**Two-armed teleoperated robot for recording grasps**

**Who and why**
- We sell recordings of household grasps to companies that train robots. We build and maintain our own stations.
- An operator's rig drives the robot. It sends seven angles per arm and six per hand.
- 50 robots a year, at a middle price: cost matters, lost recording hours matter more.

**Work**
- Tables 750 to 1,000 mm high. Shoulder centres 450 to 500 mm above the table, 350 to 500 mm apart.
- At least 750 mm from shoulder centre to fingertips.
- 2 kg in each hand, arm stretched out level.
- Every arm joint turns at 100°/s or more.
- Wrist bends 80° each way and swings 30° to each side, in any combination.
- Each finger presses with 8 N at its tip.
- Fingertips return to a point within 1 mm.
- True arm joint angles are known at power-up, without a homing move.

**Head**
- Carries our depth camera (90 x 25 x 25 mm, two M3 holes 45 mm apart in its back).
- Turns 40° each way and tilts from level to 40° down.

**Safety**
- After a stop or power loss, arms, wrists, head and height hold with full load.

**Installation**
- Floor plate within 500 x 550 mm, on four M12 anchors. At most 60 kg.
- Our cabinet supplies 48 V DC, 1.5 kW, through safety contactors, with EtherCAT and USB 3.

**Service and duty**
- Hands mount on an ISO 9409-1-31.5-4-M5 flange. A technician changes one in five minutes without handling plugs.
- Dry rooms, 10 to 35 °C, two shifts a day. Cables in the joints last a year.

**Design reasoning**

## What 2 kg at arm's length asks

I take 300 mm for the upper arm and 300 mm for the forearm. The load sits 148 mm beyond the wrist, and the fingertips reach 860 mm. The load alone gives 19.6 N x 0.748 m = 14.7 N m at the shoulder, 8.8 at the elbow and 2.9 at the wrist. With the arm's own weight I estimate 31, 14 and 3.6 N m, to be confirmed by weighing.

Tables differ by 250 mm in height, and the shoulders' height above them may vary by 50 mm, so the whole upper body must rise by at least 200 mm.

## Four choices that set the layout

| Choice | Taken | Rejected, and why |
|---|---|---|
| Height | Telescopic column, 300 mm stroke | Carriage on a fixed mast: a mast as high as the raised torso, about 1.4 m, stands 0.2 m above the lowered shoulders, where elbows swing |
| Arm joints | Hollow modules with 100:1 strain wave gears | Planetary gears: 5 arcmin of play at the shoulder alone moves the load 1.1 mm (0.00145 x 748) |
| Wrist | One drive across the forearm with a belt, one in the wrist | Drive beside the wrist: 61 mm long, it would reach 88 mm from the centre. Axes in series, 48 mm apart: the load's torque grows from 2.9 to 3.8 N m |
| Fingers | Actuators in the hand | Tendons from the forearm: they change length with both wrist axes and must be parted at each hand change |

## Fourteen joints from three module sizes

| Joints | Needed (estimate) | Motor x 100, before gear loss | Rated / peak | Top speed |
|---|---|---|---|---|
| Shoulder pitch and roll | 31 N m | 55 N m | 40 / 82 N m | 120°/s |
| Arm twist, elbow | 14 N m | 32 N m | 24 / 54 N m | 150°/s |
| Forearm twist, two wrist axes | 3.6 N m | 8 N m | 5 / 11 N m | 180°/s |

Each module has a frameless motor on a hollow shaft, with the gear and a crossed-roller bearing in front. The housings are 78, 64 and 48 mm across. The bearings' moment ratings must be confirmed with the supplier.

**True angle at power-up.** The drive board reads an absolute disc on the motor shaft. A tube from the output carries a magnet ring back to the same board. One motor turn is 3.6° at the output, so the ring only has to tell one turn from the next.

**Holding still.** The two larger sizes have brakes on the motor shaft: 0.7 N m x 100 = 70 N m and 0.4 x 100 = 40 N m. The small size has none, which keeps the wrist short and light. A relay shorts its windings instead.

**Seams.** At three joints of each arm a spigot enters the rear of the housing, held by radial screws; the other four housings lie in screwed and dowelled saddles. At the first shoulder joint, eleven M3 screws at about 2.2 kN each hold 11 x 2,200 N x 0.2 x 0.036 m = 174 N m by friction, against 82 at peak. The same screws at the upper arm's far end, 18 mm from its axis, hold 87 N m against 54. One key sets the angle.

**Upper arm.** The tube is 40 mm outside and 36 inside. At 82 N m its plain section sees 82,000 / 2,161 mm³ = 38 MPa. Screw holes take about a third of the wall at the elbow seam, which raises this to roughly 60 MPa. Even three times that at a hole's edge, 180 MPa, stays under the 276 MPa at which 6061-T6 yields; the steady 31 N m makes at most 68 MPa there, against 97 in fatigue.

## A wrist whose two axes cross

The belt has a 5 mm pitch, and both pulleys have 20 teeth, so 11 N m pulls with 11 / 0.0159 m = 690 N. The supplier must confirm that for a belt 9 mm wide. The drive slides 1 mm each way in the forearm plates, and a jack screw tensions the belt. The harness enters the wrist through the hollow idle trunnion.

The yoke comes near the forearm covers when both axes are far bent. The covers' mouth is therefore 60 mm wide. At 80° of bend and 30° of swing, level with the mouth's edge, the yoke's edge lies 30.0 mm out from the forearm's middle and the cover ends at 23.8 mm, so they pass at (30.0 - 23.8) x sin 30° = 3.1 mm. With a mouth as wide as the fork, 54 mm, these would be 24.9 and 23.9 mm, which leaves 0.5 mm. The belt starts 4 mm further out and stays covered. The controller cuts the side swing from 60° to 30° at 80° of bend to one side, and to 15° at 105°.

The tool flange's 40 mm seat stands 3.5 mm out of the yoke's disc, which is milled down round it. Set on top of the disc, it would move the load outward by its height. The 4.5 mm left round it see 11,000 / 117 mm³ = 94 MPa at peak, or 282 with a threefold notch; 7075-T6 yields at 503. The daily 3.6 N m gives 92, and the fatigue strength is 159.

## Fingers driven with 150 N

A self-locking linear actuator drives each finger at a lever of at least 8 mm, which gives 1.2 N m. A crossed link curls the second segment. With the finger straight, the tip presses with 1.2 / (0.086 + 0.76 x 0.046) = 9.9 N before friction. The thumb has one such actuator and a worm servo for its swing. So each hand follows the rig's six angles, as each arm does its seven.

Hardened 2 mm pins run in bronze bushes and reamed metal eyes. A spring in each of the four fingers keeps their play to one side; the thumb has none.

## Column, torso and head

The inner tube runs on sixteen PTFE pads at two heights, 182 mm apart. Both arms stretched forward give 62 N m, or 340 N at each height, shared by two pads. Set screws press the pads and take up the tubes' tolerances.

The lift raises less than 40 kg with both loads, under 400 N. The pads, set to about 100 N each, add at most 0.2 x (16 x 100 + 2 x 340) = 456 N of friction. Its actuator gives 2,000 N and locks itself.

A slotted profile, 80 x 120 mm, carries the boss on which both shoulders meet. The end blocks close the profile's ends and serve as handholds. Two bought hollow servos turn and tilt the head, and the tilt servo has a brake. A head of about 1.4 kg with its centre 100 mm from the axis needs 1.4 N m of the 3 rated.

## Materials and processes at 50 a year

| Pieces | Material | Process | What it asks of the shape |
|---|---|---|---|
| Column tubes, torso profile | 6063-T6 | Sawn, drilled, tapped | Screws go into cores of the section |
| Base plate | S235 steel | Laser-cut, drilled, tapped, painted | Flat |
| Housings, shoulder yokes, rear covers, upper arm, neck ring | 6061-T6 | Turned, then drilled and milled | Seats on one axis |
| Shoulder brackets, elbow plates, trunnions, wrist yokes, pulleys | 7075-T6 | Milled | Tool radii inside |
| Forearm frame, palm frame, end blocks | 6061-T6 | Milled | Holes from few sides |
| Rotor shafts | 42CrMo4 | Turned, ground | Stepped seats |
| Finger segments, hand and head shells, forearm covers | PA12 | Printed from powder | No moulds; running holes get bushes |
| Finger links | Stainless 304 | Laser-cut, reamed | Flat |

I buy motors, gears, brakes, bearings, belt, lift, servos and finger actuators.

## Wires through every joint

Power and CAN run from board to board through the modules' bores, except at the belt drive, where they pass outside. The bundle is 5.1 mm thick at the shoulder, inside an 8 mm bore. In the hollow joints an anchor on the board holds one end of the twisting length, and a grip or grommet beyond the output holds the other, to keep the twist off the plugs.

At rated torque and top speed one arm delivers 340 W (2 x 40 x 2.09 + 2 x 24 x 2.62 + 3 x 5 x 3.14). With losses I allow 12 A an arm. Both could draw 46 A for moments, so the controller holds the sum under 30 A.

## Assembly and service

Modules are built on the bench with their rears open. The column goes up first, then the torso and the shoulders. Each arm grows outward: plug the harness, draw it through, tie it, close the cover. Hands are built and tested aside.

A coupling stays on the tool flange. The hand slides over it, its contacts meet, and three M3 screws hold it. Open the contactors first.

## Check against the brief

| Target | Verdict |
|---|---|
| Volume 50 a year | Open for both column sections: stock profiles must be found, or dies priced, before release. No other piece needs its own mould or die |
| Shoulder height and spacing | Met: 465 mm above both tables; 410 mm apart |
| Reach 750 mm | Met: 860 mm |
| 2 kg level | Met by estimate: 31 of 40 N m rated; bearing and belt ratings to be confirmed |
| 100°/s | Met: 120°/s or more |
| Wrist 80° with 30° | Met by calculation: the yoke clears the forearm covers by 3 mm |
| 8 N at the fingertip | Met by calculation, 9.9 N; friction to be tested |
| Return within 1 mm | Not shown: the play of gears, belt, pins and the unsprung thumb must be added up, then tested |
| Angles at power-up | Met by two absolute encoders at six joints of each arm; magnetic reading to be tested. Missed at the wrist bend, which is read ahead of its belt, so a jumped tooth would go unseen: it needs an absolute encoder on the wrist's own axis. Only 3.5 mm are free between pulley and belt cover, so its place and its lead have to be worked out |
| Camera; head 40° each way, level to 40° down | Met: two M3 screws; 50° each way, 12° up to 48° down |
| Hold after a stop | Missed at the forearm twist and both wrist axes, which have no brakes: a loaded hand sinks at about 20°/s (estimate). Each needs a spring-applied brake on its motor shaft that holds twice the load, 2 x 3.6 / 100 = 0.072 N m; the modules grow longer and heavier, so torques and clearances must be worked out again. The rest holds its load |
| Floor plate, anchors | Met: 420 x 460 mm, 14 mm holes. Loose, the lift's slack lead would lie behind the plate, where someone could trip over it. A clip 560 mm up the outer column holds it in a hanging loop, 680 mm long for the 612 mm to the raised torso, which stays 400 mm above the floor |
| 60 kg | Met by estimate: about 50 kg |
| 48 V, 1.5 kW, EtherCAT, USB 3 | Met: the controller's limit of 30 A makes 1,440 W; the power hub takes both data lines |
| ISO flange | Met: circle, threads, pin, 20 mm centring and 40 mm outer one |
| Five-minute hand change | To be timed; no plugs to handle |
| 10 to 35 °C, two shifts | Motor temperature to be tested |
| Joint cables for a year | To be tested: loose wires twist hard over short lengths |
| Middle price | Not costed: bought units and machined pieces need quotes |

One more weak spot is mine: the fingers have no slip clutch. A straight finger rests against a stop on the frame, but a blow on a bent one is caught only by the actuator backing off above 150 N and the arm stopping. This stays open: before release each finger needs an overload clutch between rod and crank, or a sum that shows what pins and crank bear at full arm speed.

## The wrist still sinks in the model below

Two changes named in the table are not drawn yet: the brakes of the small modules and the encoder on the wrist's own axis. Both hold up release.

design.py (build123d, millimetres) builds the pieces and their assembly, and ends with product, the parts list, where each made piece names the folder of its shop programs. Its other words: bodies: what moves as one, the first standing still; joins: how the copies of a body hold; joints: a tree, each at 0 in the pose drawn; loops: pins that close a linkage; couples: gears, screws, belts and cables; springs: their two ends; cables: drawn only; order: each copy with the way it comes from, and how far; show: about six seconds of the product at work; stands: false if it is held, hung or bolted down; mounted: what a wall, door or bench holds; yearly: how many are made in a year; spec: the ratings, loads, sizes and flows of such a product; drives: what moves each axis; tools: tool points with their payload. Part 1 of 5:

FILE: design.py
"""Dual-arm data collection robot: two seven-axis arms, two six-drive hands and a sensor head on a lifting column."""

import functools
import math
from bisect import bisect
from dataclasses import dataclass
from itertools import accumulate

from build123d import *


PITCH = {2: 0.4, 2.5: 0.45, 3: 0.5, 4: 0.7, 5: 0.8, 6: 1, 8: 1.25}
CORE = {2: 1.6, 2.5: 2.05, 3: 2.5, 4: 3.3, 5: 4.2, 6: 5, 8: 6.8}
CLEAR = {2: 2.4, 2.5: 2.9, 3: 3.4, 4: 4.5, 5: 5.5, 6: 6.6, 8: 9}
COUNTER = {2: 4.3, 2.5: 5, 3: 6, 4: 7.5, 5: 9, 6: 11, 8: 14}
SINK = {3: 6.8, 6: 13.5, 8: 18}
SLIP = 0.04  # off every spigot and bonded shaft
PRESS = 0.01  # on a bearing's shaft seat
LEAD = 0.5  # lead-in chamfers
GRIP = 4.5  # metal under the heads of a joint's output screws

# Pedestal
BASE = (420, 460, 10)
ANCHOR_INSET, ANCHOR_D = 35, 14
OUTER_TUBE, OUTER_CORNER, OUTER_PORT, OUTER_TOP = (136, 196), 18, (57, 87), 798
INNER_TUBE, INNER_CHAMFER, INNER_PORT, INNER_LENGTH = (112, 176), (13, 16), (42, 75), 750
TUBE_WALL, PORT_BOSS = 3.2, 14
SIDE_GROOVES, FRONT_GROOVE, GROOVE = (0, 38), -15, (4, 0.8)
COLLAR_T, COLLAR_GAP, SHOE_T, SHOE_GAP = 8, 0.5, 12, 1
GLIDE_PAD, GLIDE_SPREAD, GLIDE_DROPS, GLIDE_STRIP = (20, 2), (30, 58), (16, 198), (26, 5, 212, 5)
GROMMET, GROMMET_Z, SHOE_WASHER = 12, 60, (8.4, 16, 1.6)
LEAD_CLIP, LEAD_CLIP_Z = (6, 10, 3, 12), 560  # for the lift's lead: bore, block, thickness of its foot, and its screw's distance from the lead
LIFT_CASE, LIFT_ROD, LIFT_FOOT, LIFT_SCREW = (60, 640), 30, (90, 8), 36
CAP, CAP_T, TOP_PLATE_T, CAP_SCREW = (140, 208), 16, 8, (62, 96)
TORSO_Z, TORSO_L, TORSO_D, TORSO_H = 1055, 165, 80, 120
GRID = 40  # slot 8 profile system
TORSO_SCREW_X = 45
END_BLOCK_L, END_BLOCK_FLAT, END_BLOCK_NOSE, END_BLOCK_GRIP = 58, 24, 60, 25
COLUMN_TOP = TORSO_Z - CAP_T - TOP_PLATE_T
TORSO_TOP = TORSO_Z + TORSO_H
HUB, HUB_Z, HUB_SOCKETS = (96, 72, 80), 822, (-32, -16, 0, 16, 32)
COUPLER, COUPLER_AT = (26, 14, 14), (78, -36)
STRAPS, STRAP_T = ((855, 30), (828, 15)), 1.5
BOSS_D, BOSS_H, BOSS_BORE, BOSS_FLOOR, BOSS_FLAT, BOSS_WINDOW = 104, 66, 72, 8, 44, (30, 12)
ARM_LEAD_X, NECK_LEAD, BOSS_GROMMET_Y = 9, 5, 38
YOKE_END, YOKE_PILOT, YOKE_PCD, YOKE_FLOOR = 56, 24, 40, 6
A1_CLOCK = 135  # its unused pad faces down and back, and two screws of its seam straddle the top, under the neck's sweep

# Arm: z runs out along each link, y is the bend axis, and the elbow folds toward +x
SHOULDER_X, SHOULDER_Z = 205, 1215
A1_FACE, A3_FACE, A5_FACE = 50, 132, 104
UPPER_ARM, FOREARM, ELBOW_OFFSET = 300, 300, 24
BRACKET_T, BRACKET_W, EAR_T = 9, 56, 16
RIB_START, RIB_FULL, RIB_H, RIB_GAP = 14, 27, 12, 1  # the shoulder bracket's ribs cradle the housing of A2
ARM_D, ARM_BORE, ARM_FLARE, ARM_FLOOR = 40, 36, 52, 5.5
KNUCKLE_W, KNUCKLE_DROP, KNUCKLE_RISE, KNUCKLE_SPIGOT, KNUCKLE_ROUND, KNUCKLE_BORE = 52, 42, 25, 14, 6, 26
ELBOW_BOSS, FOOT_T, FOOT_SCREW, FOOT_PIN = 56, 10, 12, 19.5
FOOT_ROW, ELBOW_WINDOW = 12, (9, 29)  # between the foot's two rows of screws; the plate's window: across, from the elbow
FOOT_FLANGE = 11  # the foot is an angle
SHOULDER_CAP, ELBOW_CAP, CAP_SEAT, CAP_WALL = (56, 7, 52, 44), (44, 8, 40, 33), 1.5, 2  # across, high, spigot, screw circle
CABLE_WAY, BRACKET_WAY, BRACKET_SLOT, BRACKET_CORNER, YOKE_BORE = (4.6, 5.5), (7, 8), 30, 5, 16
GRIP_AT, A1_GRIP_AT, FLANGE_GRIP_AT, FLANGE_SLOT = 27, 43, 12, 26  # from each axis
SADDLE_FLOOR, SADDLE_WING = 1.5, 18
PAD_COVER = (46, 54, 3)  # over the unused pad and side hole of A3: across, along, thick
FORK, PLATE_T, ROOT_T, ROOT_W, ROOT_PIN = 27, 6, 12, 24, 8
A6_DRIVE, A6_FACE = 200, 33.5  # the wrist bend's drive lies across the forearm
BRIDGE_W, BRIDGE_TOP, BRIDGE_SCREW = 32, 35, (9, 29.5)
JACK_POST, JACK_Z, JACK_SCREW = 10, 246, (4, 12, 7, 2.8)
COVER_WALL, COVER_SCREWS, COVER_MOUTH = 2, (140, 262), (30, 248)  # the mouth, which clears the wrist yoke: half across, from
PULLEY_TEETH, BELT_PITCH, BELT_W, BELT_BACK, PULLEY_FLANGE = 20, 5, 9, 1.4, (36, 0.8)  # 5MGT belt
BELT_GROOVE = (2, 1.5, 2.6, 1.03, 0.5)  # 5MGT: depth, root radius, flank radius, its centre's offset, tip radius
PULLEY_FACE, BELT_TAKE_UP = 10, 1  # the drive slides so far each way to tension the belt
PULLEY_D = round(PULLEY_TEETH * BELT_PITCH / math.pi - 1.14, 2)
TRUNNION, WRIST_BEARING, WAVE_SPRING = (20, 32, 26), (17, 26, 5), 0.5
PULLEY_PILOT, PULLEY_WEB, PULLEY_PCD, PULLEY_PIN = 2, 5, 11, (3, 10)
YOKE_T, YOKE_BOSS, YOKE_DISC, HAND_FACE = 8, 27, 58, 58
FLANGE_PCD, FLANGE_PILOT, FLANGE_PIN = 31.5, 20, 5  # the tool flange, ISO 9409-1-31.5-4-M5
FLANGE_SEAT = (40, 3.5)  # its outer centring: across, high
SIDE_HOLE, GRIP_T, SHEAR_PIN = 6, 3, (4, 10)

# Arm harness: loose PTFE wires of 0.05 mm strands, 0.5 mm2 for power, round a twisted CAN pair of 0.14 mm2 that is 1.6 across
WIRE, WIRE_BEND, MOTOR_WIRE = 1.4, 5, 1.1
ARM_LEAD, UPPER_LEAD, HARNESS = 5.1, 4.4, 3.2  # bundles with eight power wires as far as A2, six to A3, and two from there on
SLEEVED_LEAD, ARM_BEND, BEND = 5.6, 16, 12  # the first in its braid, outside the arm; the bundles' bend radii
BUS_Y, BUS_SOCKET = -9, (8.2, 2)  # Molex Pico-Lock 2.0, keyed and latched, entered from the side: depth, mated height
ANCHOR_WALL, ANCHOR_H, CABLE_TIE = 0.85, 3.6, (2.5, 0.9, 3.6)  # the tie's width, thickness and head

# Hand: z runs to the fingertips, and the fingers close toward +x
ADAPTER_D, ADAPTER_T, CUFF_WINDOW, TANG = 54, 12, 10, (4.5, 32, 8)
COUPLING, COUPLING_PLAY, COUPLING_GRIP, COUPLING_SCREWS, COUPLING_PIN = (48, 9), 0.1, 4, (0, 110, 250), (4, 8, -17)  # the screws' angles; the pin's size and x
CONTACTS, CONTACTS_X, CONTACT_BLOCK, CONTACT_PLATE = (14, 6), -5, 6, 2  # the wrist's connector, and the heights of its halves
FRAME_T, TANG_SCREW, TANG_PIN = 4, 6.5, (3, 8, 12.5)
FINGER_PITCH, FINGER_W, FINGER_T = 19.5, 17, 16
FINGERS = {"index": (1.5, 112), "middle": (0.5, 116), "ring": (-0.5, 116), "little": (-1.5, 112)}  # pitches toward the thumb's side, height of the knuckle
PROXIMAL, DISTAL, DISTAL_SHORT, FINGER_BEND = 40, 46, 36, 78
TONGUE, GAP, LINK_T, LINK_Y, TUNNEL = 10.6, 11.1, 2, -1.8, 6.2
PIN, PIN_L, PIN_SHORT, PIN_RUN, PIN_TIGHT, BUSH = 2, 16, 10, 2.03, 1.97, (4, 2.5)  # holes in which a pin runs, or is tight in nylon
CRANK, CRANK_W, LINK_A, LINK_B = (-8, -6.7), 7.8, (4.6, -3.9), (-4, -4.2)  # pins, from the knuckle and the middle joint
SPRING, SPRING_Y, SPRING_ANCHOR = (0.5, 3.5, 34, 23), 1.2, (-2.5, 12.5)  # wire, outside, coils, free length inside the hooks: 1.6 N open, 6.8 N closed
TIP_FORK, TIP_ROOT, TIP_TANG, ROD_EYE = 3, 8.5, (-3, 2, 22), 4  # the tang in a fingertip: from x, to x, end
PUSHER, PUSHER_END, PUSHER_TAIL, BLADE = (11, 35), -12, -51, (4, 5)
BLOCK_TOP, BLOCK_END, BLOCK_SCREWS, BLOCK_PIN, FRAME_END = 7, -27, (-14, -23), -18.5, -10
PAD, PAD_X, PAD_R, PAD_WRAP = (16, 8, 1.5), 4.5, 6.5, 80  # the flat of a finger's pad, its bed, and its wrap over the tip
PALM_PAD, PALM_PAD_AT, PALM_PAD_TILT = (54, 30, 1.5), (25.3, 85), 7
THUMB_AXIS, THUMB_LEAN, THUMB_BASE, THUMB_TIP, THUMB_W = (13, 19.5, 43), 25, 56, 56, 20
THUMB_HUB, THUMB_SHAFT, THUMB_CROSS_PIN = (17, -16, 9), (5, 1.5), 5.2  # across, from, to; across, from; along the swing axis
THUMB_PIVOT, THUMB_BEARING_T, THUMB_BEARING_SCREWS = (4, 12), 6, (8.5, 14.5)
THUMB_SERVO, THUMB_SERVO_Z, THUMB_SERVO_SCREWS = (18, 15, 26), 53, (13, 22)
SHELL_WALL, SHELL_SCREWS, LIGHT_D, LIGHT_Z = 2, (75, 94), 6, 44
HAND_BOARD, HAND_BOARD_Z, HAND_BOARD_HOLES, HAND_BOARD_LIFT = (46, 36), 40, ((-19.5, -14.5), (19.5, 14.5)), 4
FINGER_SOCKETS, THUMB_SOCKETS, HAND_BUS, HAND_LEAD = (8.4, 4), (8, -4), -13.25, 2.2

# Neck and head: the head's z is its own up, and it looks along -y
RING_D, RING_T, RING_PCD, PAN_RISE = 87, 11, 79, 14
SERVO_D, SERVO_PCD, SERVO_OUT, SERVO_OUT_PCD, SERVO_BORE, PAN_L = 46, 39, 28, 21, 12, 38
NECK_HALF, NECK_FRONT, NECK_BACK, NECK_T, CHEEK_T, CHEEK_SCREWS = 34, -54, 22, 8, 6, (-44, 12)
NECK_Z = TORSO_TOP + BOSS_H + PAN_RISE
TILT_Y, TILT_H, TILT_HALF = -19, 42, 42
CARRIER_FRONT, CARRIER_BACK, CARRIER_TOP, CARRIER_CHIN, CARRIER_TAIL, CARRIER_T = -46, 22, 144, 52, 95, 8
HEAD_ARM_T, HEAD_ARM_SCREWS, HEAD_SHELL_SCREWS = 4, ((18, 102), (18, 122)), ((24, 140), (21, 131), (16, 73))
RAIL, RAIL_Z, RAIL_SCREWS = (92, 13, 3), 88, (58, 124)
SEAT_D, SEAT_T, SEAT_Y, SEAT_LIFT, SEAT_POSTS = 56, 3, -22, 12, ((0, 21), (-21, -4), (21, -4))
CAMERA, CAMERA_AT, CAMERA_SCREW = (90, 25, 25), (-60, 137), 22.5  # RealSense D435: two M3 holes 45 apart
CAMERA_FOOT_SCREW, IMU, IMU_Y, IMU_SCREW, SIDE_CAMERA_Y = (33, -41), (44, 20, 28), 17, (26, 17), -15
HEAD_WALL, HEAD_LINER, RIM_W, HEAD_GRIP = 2, (2.3, 3.6), 5, 4.6

# Outer bodies: rows of (along, across from, to, high from, to, fullness, widest line)
HEAD_ROWS = [(-52, -31, 31, -88, -26, 2.3, -60), (-38, -41, 41, -96, -15, 2.3, -60), (-10, -58, 58, -118, 5, 2.3, -60), (29, -71, 71, -142, 18, 2.3, -63),
             (69, -74, 74, -160, 18, 2.3, -72), (109, -67, 67, -165, 9, 2.3, -84), (144, -56, 56, -155, -10, 2.3, -86), (168, -45, 45, -138, -35, 2.3, -85),
             (176, -39, 39, -130, -45, 2.3, -84), (186, -34, 34, -124, -52, 2.3, -84)]
FACE_LINE = [(-82, 200), (-90, 184), (-97, 168), (-105, 146), (-109, 116), (-101, 90), (-85, 65), (-69, 42), (-63, 18), (-67, -7), (-76, -26), (-91, -38), (-120, -45)]
NAPE_LINE = [(-62, -70), (-58, -40, 20), (-47, -10, 30), (-46, 30, 30), (-30, 54, 20), (60, 70)]
HEAD_VENT = [(-56, 152), (-70, 133), (-62, 102), (-48, 76), (-38, 104), (-42, 136)]
FOREARM_ROWS = {1: [(84, 27, 27, 2), (104, 29, 38.5, 3.4), (140, 31.5, 44, 4.2), (178, 33, 49, 4.4), (220, 33, 49, 4.6), (262, 25, 49, 6), (296, 23, 49, 6), (323, 23, 49, 6)],
                -1: [(84, 27, 27, 2), (104, 29, 38.5, 3.4), (140, 31.5, 40, 5), (178, 33, 41, 6), (220, 33, 41, 6), (262, 25, 41, 6), (296, 23, 41, 6), (323, 23, 41, 6)]}
HAND_ROWS = [(0.5, -30, 30, -30, 30, 2, 0), (10, -30, 30, -30, 30, 2, 0), (16, -30, 30, -30, 30, 2, 0), (34, -35, 35, -28, 28, 2.6, 0), (60, -42, 42, -25, 26, 3.2, 0),
             (88, -43, 43, -21, 24.5, 3.8, 0), (100, -43, 43, -19, 20, 5.2, 0), (111, -43, 43, -19, 14, 7, 0)]

# Pose and ranges, from the arm held out sideways: A1 to A7, then the thumb's swing
SIDES = {"left": 1, "right": -1}
POSE = {"left": (51, -70, 65, 123, -34, -4, 1, 85), "right": (153, 31, -26, 126, -38, -85, 54, 27)}
RANGES = ((-170, 170), (-105, 105), (-170, 170), (0, 170), (-170, 170), (-105, 105), (-60, 60), (0, 90))
PINCH = (55, 49, 81)  # index, thumb bend, thumb swing
HEAD_TILT = 45
RATIO = 100


@dataclass(frozen=True)
class Module:
    """One size of joint module. Its output face is z = 0, and depths run back from there. Its inside is"""

    name: str
    case: float  # diameters
    gear: float
    spline: float
    ring: float
    stator: float
    air_gap: float
    bay: float
    brake: float
    pilot: float
    tube: tuple  # outside, bore
    bearing: tuple  # behind the motor: bore, outside, width
    nose_bearing: tuple  # in the output flange
    seal: tuple  # between gear room and motor
    lead: float  # the motor's lead
    harness: float  # the bundle in the cable tube
    ways: tuple  # of the bus sockets: from the side or rear, and from the cable tube
    motor_socket: tuple  # on the board: x, y, x of its mouth
    magnet: float  # thickness of the output's encoder ring
    read_at: float  # the radius at which the board's sensor reads that ring
    nose: float  # depths
    ring_end: float
    gear_end: float
    floor: float
    board: float
    rear: float
    middle: float
    side_hole: float
    spigot: float
    gear_screws: tuple  # circle, count, thread, length
    out_screws: tuple
    stack_screws: tuple
    stud: tuple  # under each standoff: length, and how much of it is in the housing
    rim_screws: tuple  # stations round the rim, thread, length, from the rear face
    pad: tuple  # from the axis, half across, half along, thread, thread depth
    pad_pins: tuple  # half across, half along, beyond the case
    pin: tuple  # the dowels of the pad; the rear seam's key is as thick
    dowel: tuple  # in the output flange
    torque: tuple  # rated, peak

    @property
    def nose_seat(self):
        return self.ring_end - 1.5

    @property
    def winding(self):
        return self.gear_end + self.seal[2] + 1

    @property
    def shield(self):
        return self.floor + (3 if self.brake else 2.5)

    @property
    def stack(self):
        return self.shield + (2 if self.brake else 0)

    @property
    def shaft_end(self):
        return self.ring_seat - 1

    @property
    def ring_seat(self):
        return self.board - MAGNET_GAP - self.magnet

    @property
    def brake_hub(self):
        return self.floor + 7.5

    @property
    def journal(self):
        return self.bearing[0] - 1


LARGE = Module("Large", case=78, gear=70, spline=51, ring=54, stator=52, air_gap=31, bay=72, brake=46, pilot=18, tube=(10, 8),
               bearing=(15, 24, 5), nose_bearing=(12, 18, 4), seal=(15, 21, 3), lead=3.5, harness=ARM_LEAD, ways=(10, 10), motor_socket=(11.25, 10, 15.4), magnet=1.5, read_at=8,
               nose=3.5, ring_end=11.5, gear_end=38, floor=64, board=84, rear=96, middle=51, side_hole=72, spigot=7.5,
               gear_screws=(64, 8, 3, 40), out_screws=(40, 6, 4, 12), stack_screws=(63, 3, 2.5, 6), stud=(16, 5), rim_screws=(12, 3, 8, 4),
               pad=(33, 18, 7, 4, 8.6), pad_pins=(0, 7, 3), pin=(4, 8), dowel=(4, 10), torque=(40, 82))
MEDIUM = Module("Medium", case=64, gear=60, spline=43, ring=44, stator=42, air_gap=26, bay=59, brake=38, pilot=16, tube=(10, 8),
                bearing=(15, 24, 5), nose_bearing=(12, 18, 4), seal=(15, 21, 3), lead=3.5, harness=HARNESS, ways=(8, 4), motor_socket=(11.25, 10, 15.4), magnet=1.5, read_at=8,
                nose=3.5, ring_end=11.5, gear_end=35.5, floor=56, board=76, rear=88, middle=45, side_hole=64.5, spigot=7.5,
                gear_screws=(54, 8, 3, 40), out_screws=(28, 6, 4, 12), stack_screws=(51, 3, 2.5, 6), stud=(16, 5), rim_screws=(12, 3, 8, 4),
                pad=(24, 18, 5.5, 4, 7.1), pad_pins=(0, 5.5, 3), pin=(4, 8), dowel=(4, 10), torque=(24, 54))
SMALL = Module("Small", case=48, gear=40, spline=28, ring=28, stator=30, air_gap=21, bay=44, brake=0, pilot=12, tube=(7, 5),
               bearing=(12, 21, 5), nose_bearing=(9, 14, 4.5), seal=(12, 16, 3), lead=2.5, harness=HARNESS, ways=(4, 4), motor_socket=(10.25, 7.5, 13.6), magnet=1, read_at=7,
               nose=2.5, ring_end=9.5, gear_end=22.5, floor=38.5, board=51, rear=61, middle=31, side_hole=45, spigot=6,
               gear_screws=(35, 6, 2, 25), out_screws=(19, 6, 2.5, 10), stack_screws=(37, 3, 2, 6), stud=(10, 4), rim_screws=(8, 2.5, 6, 3.2),
               pad=(19.5, 12, 4, 2.5, 4.7), pad_pins=(7, 0, 1.5), pin=(3, 6), dowel=(2, 8), torque=(5, 11))
SHAFT_FLAT, PILOT_H, SPIGOT_WALL, BOARD_T, BOARD_BORE, GROOVE_FLOOR = 0.6, 2, 4.5, 1.6, (7, 2.5), 17
LID_T, LID_DISH, LID_HOLE, NOSE_STEP = 2, 3, 12, 0.4
HATCH, HATCH_PCD = (46, 1.5), 39
HATCH_HOLE, HATCH_SEAT = 32, 3.5
KEY_L, KEY_SEAT, KEY_PLAY = 6, 3.3, 0.03
OUT_THREAD, TUBE_START, TUBE_PLAY, TUBE_STEP, TUBE_BUSH = 8.5, 1, 0.05, 0.5, (1, 6)
BRAKE_HUB, CODE_DISC, MAGNET_RING, MAGNET_GAP = (17, 5.5), 26, 17, 2
MOTOR_LEAD_AT, BRAKE_LEAD_AT = 330, 90  # angles of the leads
BEARING_NUMBERS = {(9, 14): 679, (12, 18): 6701, (12, 21): 6801, (15, 24): 6802, (17, 26): 6803}


# Sketch and hole features

HOLE_TABLE = []  # every hole of the pieces built so far, for the shop's programs
LATHE_PROFILES = []  # every turned section, as (radius, z)
UP, DOWN = (0, 0, 1), (0, 0, -1)
BOTH = (-1, 1)
ALONG_Z = Plane((0, 0, 0), x_dir=UP, z_dir=(0, 1, 0))  # rows run along z, across x, high in y
ALONG_FINGER = Plane((0, 0, 0), x_dir=UP, z_dir=(1, 0, 0))  # rows run along z, across y, high in x


def spot(at, out=UP, x=None):
    """A place whose z points out of the metal."""
    return Location(Plane(at, x_dir=x, z_dir=out))


def point(frame, at=(0, 0, 0)):
    return [round(v, 4) for v in (frame * Pos(*at)).position]


def way(frame, along=UP):
    return [round(v, 7) for v in ((frame * Pos(*along)).position - frame.position).normalized()]


def polar(r, angle, z=0):
    return (r * math.cos(math.radians(angle)), r * math.sin(math.radians(angle)), z)


def circle_of(pcd, count, z=0, first=0, out=UP):
    return [spot(polar(pcd / 2, first + 360 * k / count, z), out) for k in range(count)]


def rim_of(d, stations, z):
    """The screws of a seam. The station on +x is left to its key."""
    return [spot(polar(d / 2, k * 360 / stations, z), polar(1, k * 360 / stations)) for k in range(1, stations)]


def corners_of(x, y, z=0, out=UP):
    return [spot((i * x, j * y, z), out) for i in BOTH for j in BOTH]


def sunk(spots, depth):
    return [s * Pos(0, 0, -depth) for s in spots]


def outline(points, plane=Plane.XY):
    """A face through corners (u, v), or (u, v, radius) where they are rounded."""
    runs = []
    for before, here, after in zip(points[-1:] + points[:-1], points, points[1:] + points[:1]):
        corner = Vector(*here[:2])
        if len(here) == 2:
            runs.append([corner])
            continue
        a, b = (Vector(*before[:2]) - corner).normalized(), (Vector(*after[:2]) - corner).normalized()
        half = math.acos(a.dot(b)) / 2
        reach = here[2] / math.tan(half)
        runs.append([corner + a * reach, corner + (a + b).normalized() * here[2] * (1 / math.sin(half) - 1), corner + b * reach])
    edges = []
    for run, following in zip(runs, runs[1:] + runs[:1]):
        if len(run) == 3:
            edges.append(Edge.make_three_point_arc(*run))
        if (following[0] - run[-1]).length > 1e-6:
            edges.append(Edge.make_line(run[-1], following[0]))
    return plane * Face(Wire(edges))


def spun(points):
    return Solid.revolve(outline(points, Plane.XZ), 360, Axis.Z)


def turned(points):
    """The half section of a round piece through (diameter, z), or (diameter, z, chamfer)."""
    profile = []
    for before, here, after in zip(points[-1:] + points[:-1], points, points[1:] + points[:1]):
        corner = Vector(here[0] / 2, here[1])
        ends = [corner + (Vector(p[0] / 2, p[1]) - corner).normalized() * here[2] for p in (before, after)] if len(here) == 3 else [corner]
        profile += [(p.X, p.Y) for p in ends]
    LATHE_PROFILES.append(profile)
    return outline(profile, Plane.XZ)


def sleeve(bore, outside, z0, z1):
    return turned([(bore, z0), (outside, z0), (outside, z1), (bore, z1)])


def block(xs, ys, zs, mode=Mode.ADD):
    with Locations(tuple(sum(span) / 2 for span in (xs, ys, zs))):
        Box(*(abs(span[1] - span[0]) for span in (xs, ys, zs)), mode=mode)


def rod(d, start, end, mode=Mode.ADD):
    way = Vector(end) - Vector(start)
    with Locations(spot(start, way)):
        Cylinder(d / 2, way.length, align=(Align.CENTER, Align.CENTER, Align.MIN), mode=mode)


def drill(piece, spots, d, depth, blind=False, counter=None, sink=0, fit=False, thread=None):
    """Holes. counter: (diameter, depth) of a counterbore; sink: diameter of a countersink; fit: reamed or bored H7; thread: (size, depth)."""
    HOLE_TABLE.append(dict(blank=piece.part, spots=spots, d=d, depth=depth, blind=blind, counter=counter, sink=sink, fit=fit, thread=thread))
    mouth, r = -counter[1] if counter else 0, (thread[0] if thread else d) / 2
    points = [(0, 0)] + ([(counter[0] / 2, 0), (counter[0] / 2, mouth)] if counter else [])
    points += [(sink / 2, mouth), (r, mouth - sink / 2 + r)] if sink else [(r, mouth)]
    if thread and blind:
        points += [(r, -thread[1]), (d / 2, -thread[1])]
    points += [(d / 2 if blind else r, -depth), (0, -depth - (0.3 * d if blind else 0))]
    with Locations(*spots):
        add(spun(points), mode=Mode.SUBTRACT)


def tap(piece, spots, size, depth, blind=True, counter=None):
    drill(piece, spots, CORE[size], depth + (2 * PITCH[size] if blind else 0), blind, counter, thread=(size, depth))


def screw_holes(piece, spots, size, depth, head=0):
    drill(piece, spots, CLEAR[size], depth, counter=(COUNTER[size], head) if head else None)


def pin_seats(piece, spots):
    """Blind holes for pressed shear pins."""
    drill(piece, spots, SHEAR_PIN[0] - 0.02, 6.5, blind=True, sink=SHEAR_PIN[0] + 0.6, fit=True)


def pin_holes(piece, spots, thickness):
    drill(piece, spots, SHEAR_PIN[0] + 0.03, thickness, sink=SHEAR_PIN[0] + 0.6, fit=True)


def output_holes(piece, m, at, thickness, head=0, recess=0, rib=0):
    """A link's seat on a module's output: pilot bore, dowel hole and screw circle. The cable leaves toward +y."""
    drill(piece, [at * spot((0, 0, 0), DOWN)], m.pilot, thickness - recess, sink=m.pilot + 2 * LEAD, fit=True)
    drill(piece, [at * spot((0, -m.out_screws[0] / 2, 0), DOWN)], m.dowel[0] + 0.03, thickness - recess, sink=m.dowel[0] + 0.6, fit=True)
    screw_holes(piece, [at * s for s in circle_of(*m.out_screws[:2], thickness - recess + rib)], m.out_screws[2], thickness - recess + rib, head + rib)


# Sculpted bodies


def section(x, y0, y1, z0, z1, n, mid, slope, side):
    """The outline across X at x: y0 to y1 wide at height mid, z0 to z1 high. n: 2 an ellipse, 3 full, 6 nearly square; (above, below) if they differ. Both halves lean in from mid by slope, the draft."""
    y, half, edges = (y0 + y1) / 2, (y1 - y0) / 2, []
    for high, power in zip((z1 - mid, z0 - mid), n if isinstance(n, tuple) else (n, n)):
        if abs(high) < 1e-6:
            edges.append(Edge.make_line((x, y1, mid), (x, y0, mid)))
            continue
        lean = min(slope * abs(high), 0.6 * half)
        turns = [k * math.pi / 400 for k in range(401)]
        rise = [abs(math.sin(t)) ** (2 / power) if 0 < k < 400 else 0 for k, t in enumerate(turns)]
        fine = [Vector(x, y + (half - lean * r) * math.copysign(abs(math.cos(t)) ** (2 / power), math.cos(t)), mid + high * r) for t, r in zip(turns, rise)]
        run = [0, *accumulate((b - a).length for a, b in zip(fine, fine[1:]))]
        spots = [(bisect(run, s := run[-1] * k / 12) - 1, s) for k in range(1, 12)]
        points = [fine[0], *(fine[i] + (fine[i + 1] - fine[i]) * ((s - run[i]) / (run[i + 1] - run[i])) for i, s in spots), fine[-1]]
        ways = [Vector(0, -lean, way * high).normalized() * (run[-1] / 12) for way in (1, -1)]
        edges.append(Edge.make_spline(points, ways, parameters=list(range(13)), scale=False))
    return Wire([edges[side < 0], Edge.make_line((x, y0, mid), (x, y1, mid))] if side else edges)


def rounded(s, depth, how):
    """Rows that close the end s over depth: a "dome", a barrel about "y" or "z" (which narrows at its tip, for draft), or "flat" with an edge of that radius."""
    x, y0, y1, z0, z1, n, mid = s
    y, out = (y0 + y1) / 2, []
    for f in (0.12, 0.2, 0.3, 0.4, 0.5, 0.6, 0.7, 0.8, 0.87, 0.93, 0.97, 0.99, 1):
        fy, fz = {"dome": (f, f), "y": (1, f), "z": (f, 1 - (1 - f) ** 4 * 1.3), "flat": (1, 1)}[how]
        edge = abs(depth) * (1 - f) * (how == "flat")
        out.append((x + depth * (1 - math.sqrt(1 - f * f)), y + (y0 - y) * fy + edge, y + (y1 - y) * fy - edge, mid + (z0 - mid) * fz + edge, mid + (z1 - mid) * fz - edge, n, mid))
    return out


def even(rows):
    """Rows at even steps, on curves that pass through the given ones and never overshoot them: a loft through uneven sections bulges."""
    flat = [(*r[:5], *(r[5] if isinstance(r[5], tuple) else (r[5], r[5])), r[6]) for r in rows]
    steps = [math.hypot(b[0] - a[0], max(abs(v - u) for u, v in zip(a[1:5], b[1:5]))) for a, b in zip(flat, flat[1:])]
    rates = [[(v - u) / h for u, v in zip(a, b)] for a, b, h in zip(flat, flat[1:], steps)]
    slopes = [rates[0], *([2 * p * q / (p + q) if p * q > 0 else 0 for p, q in zip(a, b)] for a, b in zip(rates, rates[1:])), rates[-1]]
    out, count = [], min(max(round(sum(steps) / 15), 20), 40)
    for i in range(count):
        s, k = i * sum(steps) / (count - 1), 0
        while k < len(steps) - 1 and s > steps[k]:
            s, k = s - steps[k], k + 1
        t, h = s / steps[k], steps[k]
        r = [(1 + 2 * t) * (1 - t) ** 2 * a + t * (1 - t) ** 2 * h * p + t * t * (3 - 2 * t) * b + t * t * (t - 1) * h * q for a, b, p, q in zip(flat[k], flat[k + 1], slopes[k], slopes[k + 1])]
        out.append((*r[:5], (r[5], r[6]), r[7]))
    return out


def laid(rows, wall, start, end, past):
    """The rows moved in by the wall, with their ends closed."""
    rows = [(*r[:5], r[5] if len(r) > 5 else 2.5, r[6] if len(r) > 6 else (r[3] + r[4]) / 2) for r in rows]
    if wall:
        slope = lambda k, i: (rows[min(k + 1, len(rows) - 1)][i] - rows[max(k - 1, 0)][i]) / (rows[min(k + 1, len(rows) - 1)][0] - rows[max(k - 1, 0)][0])
        rows = [(r[0], *(r[i] + wall * math.hypot(1, slope(k, i)) * (1 if i % 2 else -1) for i in range(1, 5)), *r[5:]) for k, r in enumerate(rows)]
    for way, how in ((1, start), (-1, end)):
        first, rest = (rows[0], rows[1:]) if way > 0 else (rows[-1], rows[-2::-1])
        first = (first[0] + way * (wall if how else -past * bool(wall)), *first[1:])
        rows = ((rounded(first, way * max(how[0] - wall, 1), how[1]) if how else [first]) + rest)[::way]
    return even(rows)


def body(rows, wall=0.0, start=None, end=None, side=0, past=1.0, draft=1.5, at=Plane.XY):
    """A smooth solid along X through rows (x, y0, y1, z0, z1, n, mid); n and mid may be left off; mid = z0 (a flat bottom) is for solid bodies with square or dome ends only.
    start, end: (depth, "dome", "y", "z" or "flat") closes that end inside the first or last x, round or with an edge radius, and the next row lies further in than depth; None cuts it square and leaves it open.
    With wall: the room inside, which runs past an open end. side: 1 or -1 gives only what lies above or below mid; a room then reaches 1 past it, so that a half shell is the one less the other. at: where X, Y and Z lie."""
    rows = [(*r[:6], r[6] - side * bool(wall)) for r in laid(rows, wall, start, end, past)]
    near = [(rows[max(k - 1, 0)], rows[min(k + 1, len(rows) - 1)]) for k in range(len(rows))]
    steep = [min(math.hypot(1, max(abs(b[1] - a[1]), abs(b[2] - a[2])) / (b[0] - a[0])), 4) for a, b in near]
    return Solid.make_loft([at * section(*r, math.tan(math.radians(draft)) * s, side) for r, s in zip(rows, steep)])


# Standard parts

CAP_HEADS = {2: (3.8, 1.5), 2.5: (4.5, 2), 3: (5.5, 2.5), 4: (7, 3), 5: (8.5, 4), 6: (10, 5), 8: (13, 6)}
BUTTON_HEADS = {2.5: (4.7, 1.4, 1.5), 3: (5.7, 1.65, 2), 4: (7.6, 2.2, 2.5), 5: (9.5, 2.75, 3), 6: (10.5, 3.3, 4)}
FLAT_HEADS = {3: (6.72, 2), 6: (13.44, 4), 8: (17.92, 5)}


def make_screw(kind, d, length):
    if kind == "Cap":
        (across, key), top = CAP_HEADS[d], d
        head = [(d, 0), (across, 0), (across, top, d / 10)]
    elif kind == "Button":
        across, top, key = BUTTON_HEADS[d]
        head = [(d, 0), (across, 0), (across, 0.2 * top), (0.85 * across, 0.6 * top), (0.5 * across, top)]
    elif kind == "Set":
        key, top, head = d / 2, 0, [(d, 0)]
    else:
        (across, key), top = FLAT_HEADS[d], 0
        head = [(d, (d - across) / 2), (across, 0)]
    with BuildPart() as p:
        revolve(turned([(0, -length), (d, -length, 0.12 * d), *head, (0, top)]))
        with BuildSketch(Plane.XY.offset(top)):
            RegularPolygon(key / 2, 6, major_radius=False)
        extrude(amount=-0.4 * d, mode=Mode.SUBTRACT)
    return p.part


def make_jack_screw():
    d, length, flats, head = JACK_SCREW
    with BuildPart() as p:
        revolve(turned([(0, -length), (d, -length, 0.12 * d), (d, 0), (0, 0)]))
        with BuildSketch():
            RegularPolygon(flats / 2, 6, major_radius=False)
        extrude(amount=head)
    return p.part


def make_shell_screw():
    with BuildPart() as p:
        revolve(turned([(0, -13), (0.4, -13), (2.2, -11.2), (2.2, 0), (4.2, 0), (4.2, 1.8, 0.7), (0, 1.8)]))
        for turn in (0, 90):
            with Locations(Pos(0, 0, 1.8) * Rot(0, 0, turn)):
                Box(2.2, 0.5, 2, mode=Mode.SUBTRACT)
    return p.part


def make_dowel(d, length):
    with BuildPart() as p:
        revolve(turned([(0, 0), (d, 0, d / 10), (d, length, d / 10), (0, length)]))
    return p.part


def make_grommet():
    with BuildPart() as p:
        revolve(turned([(6, -2), (GROMMET + 4, -2, 1), (GROMMET + 4, 0), (GROMMET, 0), (GROMMET, TUBE_WALL), (GROMMET + 1.4, TUBE_WALL), (GROMMET - 2, TUBE_WALL + 2), (6, TUBE_WALL + 2)]))
    return p.part


def make_lead_clip():
    """z = 0 is the column's face. The lead lies along x, and the screw stands beside it."""
    bore, side, foot, screw_at = LEAD_CLIP
    with BuildPart() as p:
        block((-side / 2, side / 2), (-side / 2, side / 2), (0, side))
        block((-side / 2, side / 2), (-screw_at - side / 2, 0), (0, foot))
        rod(bore, (-side / 2, 0, side / 2), (side / 2, 0, side / 2), Mode.SUBTRACT)
        screw_holes(p, [spot((0, -screw_at, foot))], 3, foot)
    return p.part


def make_ring(bore, outside, length):
    with BuildPart() as p:
        revolve(sleeve(bore, outside, 0, length))
    return p.part


def make_race(bearing, outer):
    bore, outside, width = bearing
    split = bore + 0.32 * (outside - bore)
    balls = [(split + 0.3, width / 2 - 1.2), (split + 2.7, width / 2), (split + 0.3, width / 2 + 1.2)]
    with BuildPart() as p:
        if outer:
            revolve(turned([(split + 0.4, 0), (outside, 0, 0.3), (outside, width, 0.3), (split + 0.4, width), *[(d + 0.1, z) for d, z in balls[::-1]]]))
        else:
            revolve(turned([(bore, 0, 0.3), (split, 0), *balls, (split, width), (bore, width, 0.3)]))
    return p.part


def make_wave_spring(bearing):
    return make_ring(bearing[1] - 3, bearing[1] - 0.2, WAVE_SPRING)


def make_slot_nut(size):
    """For slot 8; z = 0 is the profile's face."""
    half = [(3.9, -1.5), (3.9, -4.5), (7.5, -4.5), (7.5, -7), (4, -11)]
    with BuildPart() as p:
        extrude(outline(half + [(-y, z) for y, z in half[::-1]], Plane.YZ), 10, both=True)
        rod(size, (0, 0, 0), (0, 0, -12), Mode.SUBTRACT)
    return p.part


# Joint modules


def gear_spots(m, depth):
    return circle_of(*m.gear_screws[:2], -depth, 180 / m.gear_screws[1])


def stack_spots(m, depth):
    return circle_of(*m.stack_screws[:2], -depth, 60, DOWN)


def seam_z(m):
    return m.rim_screws[3] - m.rear


def rim_spots(m, d, lid=False):
    """A small module's lid takes every second screw."""
    return rim_of(d, m.rim_screws[0], seam_z(m))[::2 if lid and m is SMALL else 1]


def pad_spots(m, x):
    """Where a saddle is screwed to the side of a housing."""
    return [spot((x, i * m.pad[1], j * m.pad[2] - m.middle), (x, 0, 0)) for i in BOTH for j in BOTH]


def pad_pin_spots(m, x):
    return [spot((x, i * m.pad_pins[0], i * m.pad_pins[1] - m.middle), (x, 0, 0)) for i in BOTH]


def key_spot(d, z):
    return spot((d / 2, 0, z), (1, 0, 0))


def key_seat(piece, m, at, wall):
    """A seam's one key is pressed into the spigot alone, where a step keeps it from going further in."""
    drill(piece, [at], m.pin[0] - 2 * PRESS, KEY_SEAT + 0.2, blind=True, sink=m.pin[0] + 0.8, fit=True)
    drill(piece, [at], m.pin[0] / 2, wall + 0.3)


def key_slot(m, mouth, z):
    """Open to the rim, with a lead-in: a seam comes apart once its screws are out."""
    half, inward = (m.pin[0] + KEY_PLAY) / 2, math.copysign(1, z - mouth)
    side = [(half + LEAD, mouth - 3 * inward), (half + LEAD, mouth), (half, mouth + LEAD * inward), (half, z + (half + 0.3) * inward, half)]
    return outline(side + [(-c[0], *c[1:]) for c in side[::-1]], Plane.YZ)


def spigot_holes(piece, m):
    tap(piece, rim_spots(m, m.bay), m.rim_screws[1], SPIGOT_WALL + 0.3, blind=False)
    key_seat(piece, m, key_spot(m.bay, seam_z(m)), SPIGOT_WALL)


def lead_at(m, depth):
    return polar(m.stator / 2 + 0.5, MOTOR_LEAD_AT, -depth)


def brake_lead_at(m, depth):
    return polar(m.stator / 2 + 1.5, BRAKE_LEAD_AT, -depth)


def spigot_of(m):
    """The section, from outside in, that enters the rear of a housing."""
    return [(m.bay - SLIP, -m.rear), (m.bay - SLIP, m.spigot - m.rear, LEAD), (m.bay - 2 * SPIGOT_WALL, m.spigot - m.rear, LEAD)]


def keyed_bore(m, z0, z1):
    """A hub's bore on the flat of the rotor shaft."""
    rod(m.journal, (0, 0, z0), (0, 0, z1), Mode.SUBTRACT)
    block((m.journal / 2 - SHAFT_FLAT + SLIP / 2, m.journal / 2 + 0.5), (-3.5, 3.5), (z0, z1))


def wrist_groove(m):
    """The harness's way from the idle trunnion, past the stator, to the board."""
    slot = outline([(i * SIDE_HOLE / 2, -z, SIDE_HOLE / 2) for i, z in ((-1, m.middle - 3), (1, m.middle - 3), (1, m.shield + 3), (-1, m.shield + 3))], Plane.YZ.offset(m.case / 2))
    extrude(slot, m.case / 2 - GROOVE_FLOOR, dir=(-1, 0, 0), mode=Mode.SUBTRACT)


def make_housing(m, in_wrist=False):
    neck, seal_end, band = m.seal[0] + 2, m.gear_end + m.seal[2], m.case - 2 * NOSE_STEP
    nose = [(band, -m.nose, LEAD), (band, -m.ring_end), (m.case, -m.ring_end - NOSE_STEP)] if m.brake else [(m.case, -m.nose, 0.8)]
    with BuildPart() as p:
        revolve(turned([(m.gear, -m.nose, LEAD), *nose, (m.case, -m.rear, 0.4), (m.bay, -m.rear, LEAD), (m.bay, -m.floor), (m.stator, -m.floor, LEAD),
                        (m.stator, -m.winding), (m.stator - 3, -m.winding), (m.stator - 3, 0.2 - m.winding), (neck, 0.2 - m.winding), (neck, -seal_end),
                        (m.seal[1], -seal_end), (m.seal[1], -m.gear_end, LEAD), (m.gear, -m.gear_end)]))
        tap(p, gear_spots(m, m.gear_end), m.gear_screws[2], m.nose + m.gear_screws[3] - m.gear_end + 1)
        tap(p, stack_spots(m, m.floor), m.stack_screws[2], m.stud[1] + 1)
        rod(m.lead + 2, lead_at(m, m.floor), lead_at(m, m.floor - 4), Mode.SUBTRACT)
        drill(p, rim_spots(m, m.case, in_wrist), CLEAR[m.rim_screws[1]], (m.case - m.bay) / 2 + 0.3, counter=(COUNTER[m.rim_screws[1]], 0.3))
        face = m.case / 2 - m.pad[0]
        for way in (1,) if m.brake else BOTH:
            tap(p, pad_spots(m, way * m.case / 2), m.pad[3], face + m.pad[4], counter=(m.pad[3] + 1, face))
            drill(p, pad_pin_spots(m, way * m.case / 2), m.pin[0] - 2 * PRESS, m.pin[1] - m.pad_pins[2] + 0.5, blind=True, counter=(m.pin[0] + 1, 0.3 if m.brake else 1.8), fit=True)
        if in_wrist:
            wrist_groove(m)
        else:
            extrude(key_slot(m, -m.rear, seam_z(m)), m.case, dir=(1, 0, 0), mode=Mode.SUBTRACT)
            drill(p, [spot((m.case / 2, 0, -m.side_hole), (1, 0, 0))], SIDE_HOLE, (m.case - m.bay) / 2 + 0.5)
    return p.part


def make_rotor_shaft(m):
    """Its nose runs in the output flange, whose sealed bearing shuts the grease out of its bore. A bush in its tail guides the cable tube."""
    journal, seat, hub, bore = m.journal - SLIP, m.bearing[0] + PRESS, m.bearing[0] + 2.5 - SLIP, m.tube[0] + 0.5
    nose, shoulder, bush = m.nose_bearing[0] + PRESS / 2, m.nose_seat + m.nose_bearing[2], m.tube[0] + TUBE_BUSH[0]
    tail = m.brake_hub if m.brake else m.shaft_end - 1.5
    with BuildPart() as p:
        revolve(turned([(bore, -m.nose_seat), (nose, -m.nose_seat, 0.3), (nose, -shoulder), (journal, -shoulder, 0.3), (journal, 0.5 - m.gear_end), (seat, 0.5 - m.gear_end, 0.3),
                        (seat, -m.winding - 1), (hub, -m.winding - 1, 0.3), (hub, -m.floor, 0.3), (seat, -m.floor), (seat, -tail, 0.2), (journal, -tail), (journal, -m.shaft_end, 0.4),
                        (bush, -m.shaft_end, 0.3), (bush, TUBE_BUSH[1] - m.shaft_end), (bore, TUBE_BUSH[1] - m.shaft_end)]))
        flat = (m.journal / 2 - SHAFT_FLAT, m.journal)
        block(flat, (-5, 5), (-shoulder, 1 - m.gear_end), Mode.SUBTRACT)
        if m.brake:
            block(flat, (-5, 5), (-m.brake_hub - 0.5, -m.board), Mode.SUBTRACT)
    return p.part


def make_shield(m):
    seat, deep = m.bearing[1], m.floor + m.bearing[2] + 0.5
    with BuildPart() as p:
        revolve(turned([(seat, -m.floor, LEAD), (m.bay - SLIP, -m.floor, LEAD), (m.bay - SLIP, -m.shield), (seat + 5, -m.shield), (seat + 5, -deep - 1.2, 0.4),
                        (seat - 3, -deep - 1.2), (seat - 3, -deep), (seat, -deep)]))
        screw_holes(p, stack_spots(m, m.shield), m.stack_screws[2], m.shield - m.floor)
        drill(p, [spot(lead_at(m, m.shield), DOWN)], m.lead + 1.5, m.shield - m.floor)
        if m is SMALL:
            wrist_groove(m)
    return p.part


def lid_middle(m, for_cable):
    """Hole, floor and thickness. To clear the wires' loop from the cable tube, the large lid has a hatch and the other closed ones are dished."""
    if for_cable:
        return LID_HOLE, -m.rear, LID_T
    return (HATCH_HOLE, -m.rear, HATCH_SEAT) if m is LARGE else (0, -m.rear - LID_DISH, LID_T)


def hatch_spots(z):
    return circle_of(HATCH_PCD, 3, z, 0, DOWN)


def make_rear_cover(m, for_cable=False):
    hole, floor, thick = lid_middle(m, for_cable)
    middle = [(hole, z, LEAD) if hole else (0, z) for z in (floor, floor - thick)]
    with BuildPart() as p:
        revolve(turned([(m.case, floor - thick, 1.2), (m.case, -m.rear), *spigot_of(m), (m.bay - 2 * SPIGOT_WALL, floor), *middle]))
        tap(p, rim_spots(m, m.bay, lid=True), m.rim_screws[1], SPIGOT_WALL + 0.3, blind=False)
        if m is LARGE:
            tap(p, hatch_spots(floor - thick), 2.5, thick, blind=False)
    return p.part


def make_rear_hatch():
    with BuildPart() as p:
        with BuildSketch():
            Circle(HATCH[0] / 2)
            with Locations(*(s.position for s in hatch_spots(0))):
                Circle(CLEAR[2.5] / 2, mode=Mode.SUBTRACT)
        extrude(amount=-HATCH[1])
    return p.part


def make_cable_tube(m):
    """Ground to run in the rotor shaft's bush, with a shoulder for the output's encoder ring."""
    outside, seat, end = m.tube[0] - TUBE_PLAY, m.tube[0] - TUBE_STEP - SLIP, m.ring_seat + m.magnet
    with BuildPart() as p:
        revolve(turned([(m.tube[1], -TUBE_START), (outside, -TUBE_START), (outside, -m.ring_seat), (seat, -m.ring_seat), (seat, -end), (m.tube[1], -end)]))
    return p.part


def make_tube_bush(m):
    return make_ring(m.tube[0], m.tube[0] + TUBE_BUSH[0] + 0.05, TUBE_BUSH[1])


def make_standoff(m):
    """A nut on its stud: it clamps bearing shield and brake to the housing, so that they stay put when the board comes off."""
    d = m.stack_screws[2]
    with BuildPart() as p:
        with BuildSketch():
            RegularPolygon(d - 0.25, 6, major_radius=False)
            Circle(d / 2, mode=Mode.SUBTRACT)
        extrude(amount=m.board - m.stack)
    return p.part


def board_notches(m):
    """Where the side harness and the leads of motor and brake pass the board's rim to the sockets on its top: (angle, radius, width)."""
    notches = [(0, m.case / 2 - (BEND if m.brake else BEND - 3.5), 5), (-MOTOR_LEAD_AT, m.stator / 2 + 4, m.lead + 1)]
    return notches + [(-BRAKE_LEAD_AT, Vector(brake_lead_at(m, 0)).length, 2.5)] * bool(m.brake)


def make_drive_board(m):
    """Lies turned over in the module: its underside faces the encoders, and all its sockets face the open rear."""
    with BuildPart() as p:
        with BuildSketch():
            Circle(m.bay / 2 - 0.5)
            RectangleRounded(BOARD_BORE[0], *BOARD_BORE, mode=Mode.SUBTRACT)
            with PolarLocations(m.stack_screws[0] / 2, m.stack_screws[1], 60):
                Circle(m.stack_screws[2] / 2 + 0.1, mode=Mode.SUBTRACT)
            for angle, radius, width in board_notches(m):
                SlotCenterPoint(polar(m.bay / 2, angle)[:2], polar(radius, angle)[:2], width, mode=Mode.SUBTRACT)
        extrude(amount=BOARD_T)
    return p.part


def socket_x(m, side):
    """The middle of a board's bus socket: from the side or rear (1), or from the cable tube (-1)."""
    return side * (m.ways[side < 0] + (6.25 if m is LARGE else 5.25))

def make_harness_anchor(d):
    """Sits in the board's square hole. A cable tie draws the wires against its post, so that a joint's twist ends here and not at the plug."""
    (across, corner), r = BOARD_BORE, d / 2 + ANCHOR_WALL
    with BuildPart() as p:
        rod(2 * r, (0, 0, 0), (0, 0, ANCHOR_H))
        block((-r, r), (-r, 0.5), (0, ANCHOR_H), Mode.SUBTRACT)
        rod(across + 1.8, (0, 0, 0), (0, 0, ANCHOR_WALL))
        with BuildSketch():
            RectangleRounded(across - 0.1, across - 0.1, corner)
        extrude(amount=-BOARD_T)
        drill(p, [spot((0, 0, -BOARD_T), DOWN)], d, BOARD_T + ANCHOR_H, sink=d + 0.6)
    return p.part


def make_cable_tie(d):
    (wide, thick, head), r = CABLE_TIE, d / 2 + ANCHOR_WALL

    def loop(more):
        return outline([(-r - more, r + more, r + more), (-r - more, -d / 2 - more, d / 2 + more), (r + more, -d / 2 - more, d / 2 + more), (r + more, r + more, r + more)])

    with BuildPart() as p:
        extrude(loop(thick), wide, dir=UP)
        block((-head / 2, head / 2), (-d / 2 - head, -d / 2), (0, head))
        extrude(loop(0), wide, dir=UP, mode=Mode.SUBTRACT)
    return p.part


def raceway(m, d):
    middle = -(m.nose + m.ring_end) / 2
    return [(d, middle + 1.5), (d + 3, middle), (d, middle - 1.5)]


def make_output_bearing(m):
    with BuildPart() as p:
        revolve(turned([(m.gear - SLIP, -m.ring_end), (m.gear - SLIP, -m.nose), (m.ring + 0.1, -m.nose), *raceway(m, m.ring + 0.1), (m.ring + 0.1, -m.ring_end)]))
        screw_holes(p, gear_spots(m, m.nose), m.gear_screws[2], m.ring_end)
    return p.part


def make_output_flange(m):
    seat, boss_end = m.nose_bearing[1], m.nose_seat + m.nose_bearing[2] + 0.5
    with BuildPart() as p:
        revolve(turned([(m.pilot - 2, PILOT_H), (m.pilot - SLIP, PILOT_H, LEAD), (m.pilot - SLIP, 0), (m.ring, 0), *raceway(m, m.ring), (m.ring, -m.ring_end),
                        (seat + 4, -m.ring_end), (seat + 4, -boss_end), (seat, -boss_end, LEAD), (seat, -m.nose_seat), (seat - 2, -m.nose_seat), (seat - 2, 0.5 - m.nose_seat),
                        (m.tube[0], 0.5 - m.nose_seat, LEAD), (m.tube[0], -TUBE_START), (m.tube[1], -TUBE_START)]))
        with Locations(*circle_of(*m.out_screws[:2])):
            Hole(m.out_screws[2] / 2, OUT_THREAD)
        with Locations((0, -m.out_screws[0] / 2)):
            Hole(m.dowel[0] / 2 - PRESS, m.dowel[1] - 4)
    return p.part


def make_circular_spline(m):
    with BuildPart() as p:
        revolve(turned([(m.spline + 3, -m.ring_end), (m.gear - SLIP, -m.ring_end), (m.gear - SLIP, -m.gear_end, LEAD), (m.spline + 0.2, -m.gear_end),
                        (m.spline + 0.2, 6 - m.gear_end), (m.spline + 3, 6 - m.gear_end)]))
        screw_holes(p, gear_spots(m, m.ring_end), m.gear_screws[2], m.gear_end)
    return p.part


def make_flexspline(m):
    """A cup, half as deep as it is wide."""
    boss = m.nose_bearing[1] + 4
    with BuildPart() as p:
        revolve(turned([(boss, -m.ring_end), (m.spline - 0.2, -m.ring_end), (m.spline, 0.5 - m.gear_end), (m.spline - 1, 0.5 - m.gear_end),
                        (m.spline - 1, -m.ring_end - 1), (boss, -m.ring_end - 1)]))
    return p.part


def make_wave_generator(m):
    with BuildPart() as p:
        rod(m.spline - 1.2, (0, 0, 1.5 - m.gear_end), (0, 0, 6.5 - m.gear_end))
        keyed_bore(m, 1.5 - m.gear_end, 6.5 - m.gear_end)
        revolve(sleeve(m.journal, m.journal + 5, 0.5 - m.gear_end, 1.5 - m.gear_end))
    return p.part


def make_stator(m):
    with BuildPart() as p:
        revolve(turned([(m.air_gap + 0.4, -m.winding), (m.stator - SLIP, -m.winding, LEAD), (m.stator - SLIP, 4 - m.floor), (m.stator - 3, 4 - m.floor),
                        (m.stator - 3, 1 - m.floor, 1), (m.air_gap + 0.4, 1 - m.floor, 1)]))
    return p.part


def make_rotor(m):
    with BuildPart() as p:
        revolve(sleeve(m.bearing[0] + 2.5, m.air_gap - 0.4, 3 - m.floor, -m.winding - 2))
    return p.part


def make_brake(m):
    disc = m.brake_hub + 2.5
    with BuildPart() as p:
        revolve(turned([(30, -m.shield), (m.bay - 0.4, -m.shield, LEAD), (m.bay - 0.4, -m.stack), (m.brake, -m.stack), (m.brake, -disc - 3), (22, -disc - 3), (22, -disc - 1.3),
                        (m.brake - 3, -disc - 1.3), (m.brake - 3, 0.1 - disc), (22, 0.1 - disc), (22, 2.5 - disc), (30, 2.5 - disc)]))
        screw_holes(p, stack_spots(m, m.stack), m.stack_screws[2], 2)
        drill(p, [spot(lead_at(m, m.stack), DOWN)], m.lead + 1, 2)
    return p.part


def brake_square(more, z0, z1, mode=Mode.ADD):
    """The square with round corners by which the hub drives the disc."""
    half = BRAKE_HUB[0] / 2 + more
    extrude(outline([(i * half, j * half, 5 + more) for i, j in ((-1, -1), (1, -1), (1, 1), (-1, 1))], Plane.XY.offset(z0)), z0 - z1, dir=DOWN, mode=mode)


def make_brake_hub(m):
    """Stands against a shoulder of the rotor shaft."""
    end = m.brake_hub + BRAKE_HUB[1]
    with BuildPart() as p:
        brake_square(0, -m.brake_hub, -end)
        rod(m.journal, (0, 0, -m.brake_hub), (0, 0, -end), Mode.SUBTRACT)
        keyed_bore(m, -m.brake_hub - 0.7, -end)
    return p.part


def make_brake_disc(m):
    """Floats along its hub, so that the springs clamp both its faces."""
    disc = m.brake_hub + 2.5
    with BuildPart() as p:
        rod(m.brake - 4, (0, 0, -disc), (0, 0, -disc - 1.2))
        brake_square(0.03, -disc, -disc - 1.2, Mode.SUBTRACT)
    return p.part


def make_code_disc(m):
    """Read by light, so that the output's magnet ring inside it has no second field near it."""
    face = -0.5 - m.magnet
    with BuildPart() as p:
        revolve(turned([(m.journal, 1.4, 0.3), (CODE_DISC, 1.4), (CODE_DISC, face), (MAGNET_RING + 1, face), (MAGNET_RING + 1, -0.5), (m.journal - 2, -0.5), (m.journal - 2, 0), (m.journal, 0)]))
    return p.part


# Pedestal


def inner_tube_outline(more=0):
    x, y = INNER_TUBE[0] / 2 + more, INNER_TUBE[1] / 2 + more
    a, b = (c + 0.6 * more for c in INNER_CHAMFER)
    right = [(x - a, -y, 4 + more), (x, b - y, 4 + more), (x, y - b, 4 + more), (x - a, y, 4 + more)]
    return right + [(-u, -v, r) for u, v, r in right]


def glide_spots(tube, top, more=0):
    """The sixteen glide pads, two on each face at two heights: their places on the faces of a tube, below the outer column's top."""
    x, y = (side / 2 + more for side in tube)
    return [s for drop in GLIDE_DROPS for i in BOTH for j in BOTH
            for s in (spot((i * x, j * GLIDE_SPREAD[1], top - drop), (i, 0, 0)), spot((j * GLIDE_SPREAD[0], i * y, top - drop), (0, i, 0)))]


def make_base_plate():
    with BuildPart() as p:
        with BuildSketch():
            RectangleRounded(*BASE[:2], 30)
            with GridLocations(BASE[0] - 2 * ANCHOR_INSET, BASE[1] - 2 * ANCHOR_INSET, 2, 2):
                Circle(ANCHOR_D / 2, mode=Mode.SUBTRACT)
        extrude(amount=BASE[2])
        drill(p, corners_of(*OUTER_PORT, 0, DOWN), CLEAR[6], BASE[2], sink=SINK[6])
        tap(p, corners_of(LIFT_SCREW, LIFT_SCREW, BASE[2]), 6, BASE[2], blind=False)
    return p.part


def make_outer_tube():
    with BuildPart() as p:
        with BuildSketch():
            RectangleRounded(*OUTER_TUBE, OUTER_CORNER)
            RectangleRounded(OUTER_TUBE[0] - 2 * TUBE_WALL, OUTER_TUBE[1] - 2 * TUBE_WALL, OUTER_CORNER - TUBE_WALL, mode=Mode.SUBTRACT)
            with GridLocations(2 * OUTER_PORT[0], 2 * OUTER_PORT[1], 2, 2):
                Circle(PORT_BOSS / 2)
                Circle(CORE[6] / 2, mode=Mode.SUBTRACT)
        extrude(amount=OUTER_TOP - BASE[2])
        tap(p, corners_of(*OUTER_PORT, 0, DOWN) + corners_of(*OUTER_PORT, OUTER_TOP - BASE[2]), 6, 19)
        drill(p, [spot((0, OUTER_TUBE[1] / 2, GROMMET_Z - BASE[2]), (0, 1, 0))], GROMMET, TUBE_WALL, sink=GROMMET + 2 * LEAD)  # for the lift motor's lead
        tap(p, [spot((0, OUTER_TUBE[1] / 2, LEAD_CLIP_Z + LEAD_CLIP[3] - BASE[2]), (0, 1, 0))], 3, TUBE_WALL, blind=False)  # for that lead's clip
        tap(p, glide_spots(OUTER_TUBE, OUTER_TOP - BASE[2]), 5, TUBE_WALL, blind=False)
    return p.part


def make_inner_tube():
    with BuildPart() as p:
        with BuildSketch():
            add(outline(inner_tube_outline()))
            add(outline(inner_tube_outline(-TUBE_WALL)), mode=Mode.SUBTRACT)
            with GridLocations(2 * INNER_PORT[0], 2 * INNER_PORT[1], 2, 2):
                Circle(PORT_BOSS / 2)
                Circle(CORE[8] / 2, mode=Mode.SUBTRACT)
            with Locations(*[Pos(i * INNER_TUBE[0] / 2, y) * Rot(0, 0, 90) for i in BOTH for y in SIDE_GROOVES], Pos(FRONT_GROOVE, -INNER_TUBE[1] / 2)):
                Rectangle(GROOVE[0], 2 * GROOVE[1], mode=Mode.SUBTRACT)
        extrude(amount=INNER_LENGTH)
        tap(p, corners_of(*INNER_PORT, 0, DOWN) + corners_of(*INNER_PORT, INNER_LENGTH), 8, 22)
    return p.part


def strip_spots(top):
    """Where the glide strips hang from the collar: x runs down, z away from the inner column."""
    return [spot(s.position + (0, 0, GLIDE_DROPS[0]), way(s), DOWN) for s in glide_spots(INNER_TUBE, top)[:8]]


def make_column_collar():
    wide, thick, _, tang = GLIDE_STRIP
    with BuildPart() as p:
        with BuildSketch():
            RectangleRounded(*OUTER_TUBE, OUTER_CORNER)
        extrude(amount=COLLAR_T)
        chamfer(p.edges().group_by(Axis.Z)[-1], 0.8)
        extrude(outline(inner_tube_outline(COLLAR_GAP)), COLLAR_T, dir=UP, mode=Mode.SUBTRACT)
        with Locations(*strip_spots(0)):
            Box(2 * tang, wide + 0.3, 2 * thick + 0.3, mode=Mode.SUBTRACT)
        drill(p, corners_of(*OUTER_PORT, COLLAR_T), CLEAR[6], COLLAR_T, sink=SINK[6])
    return p.part
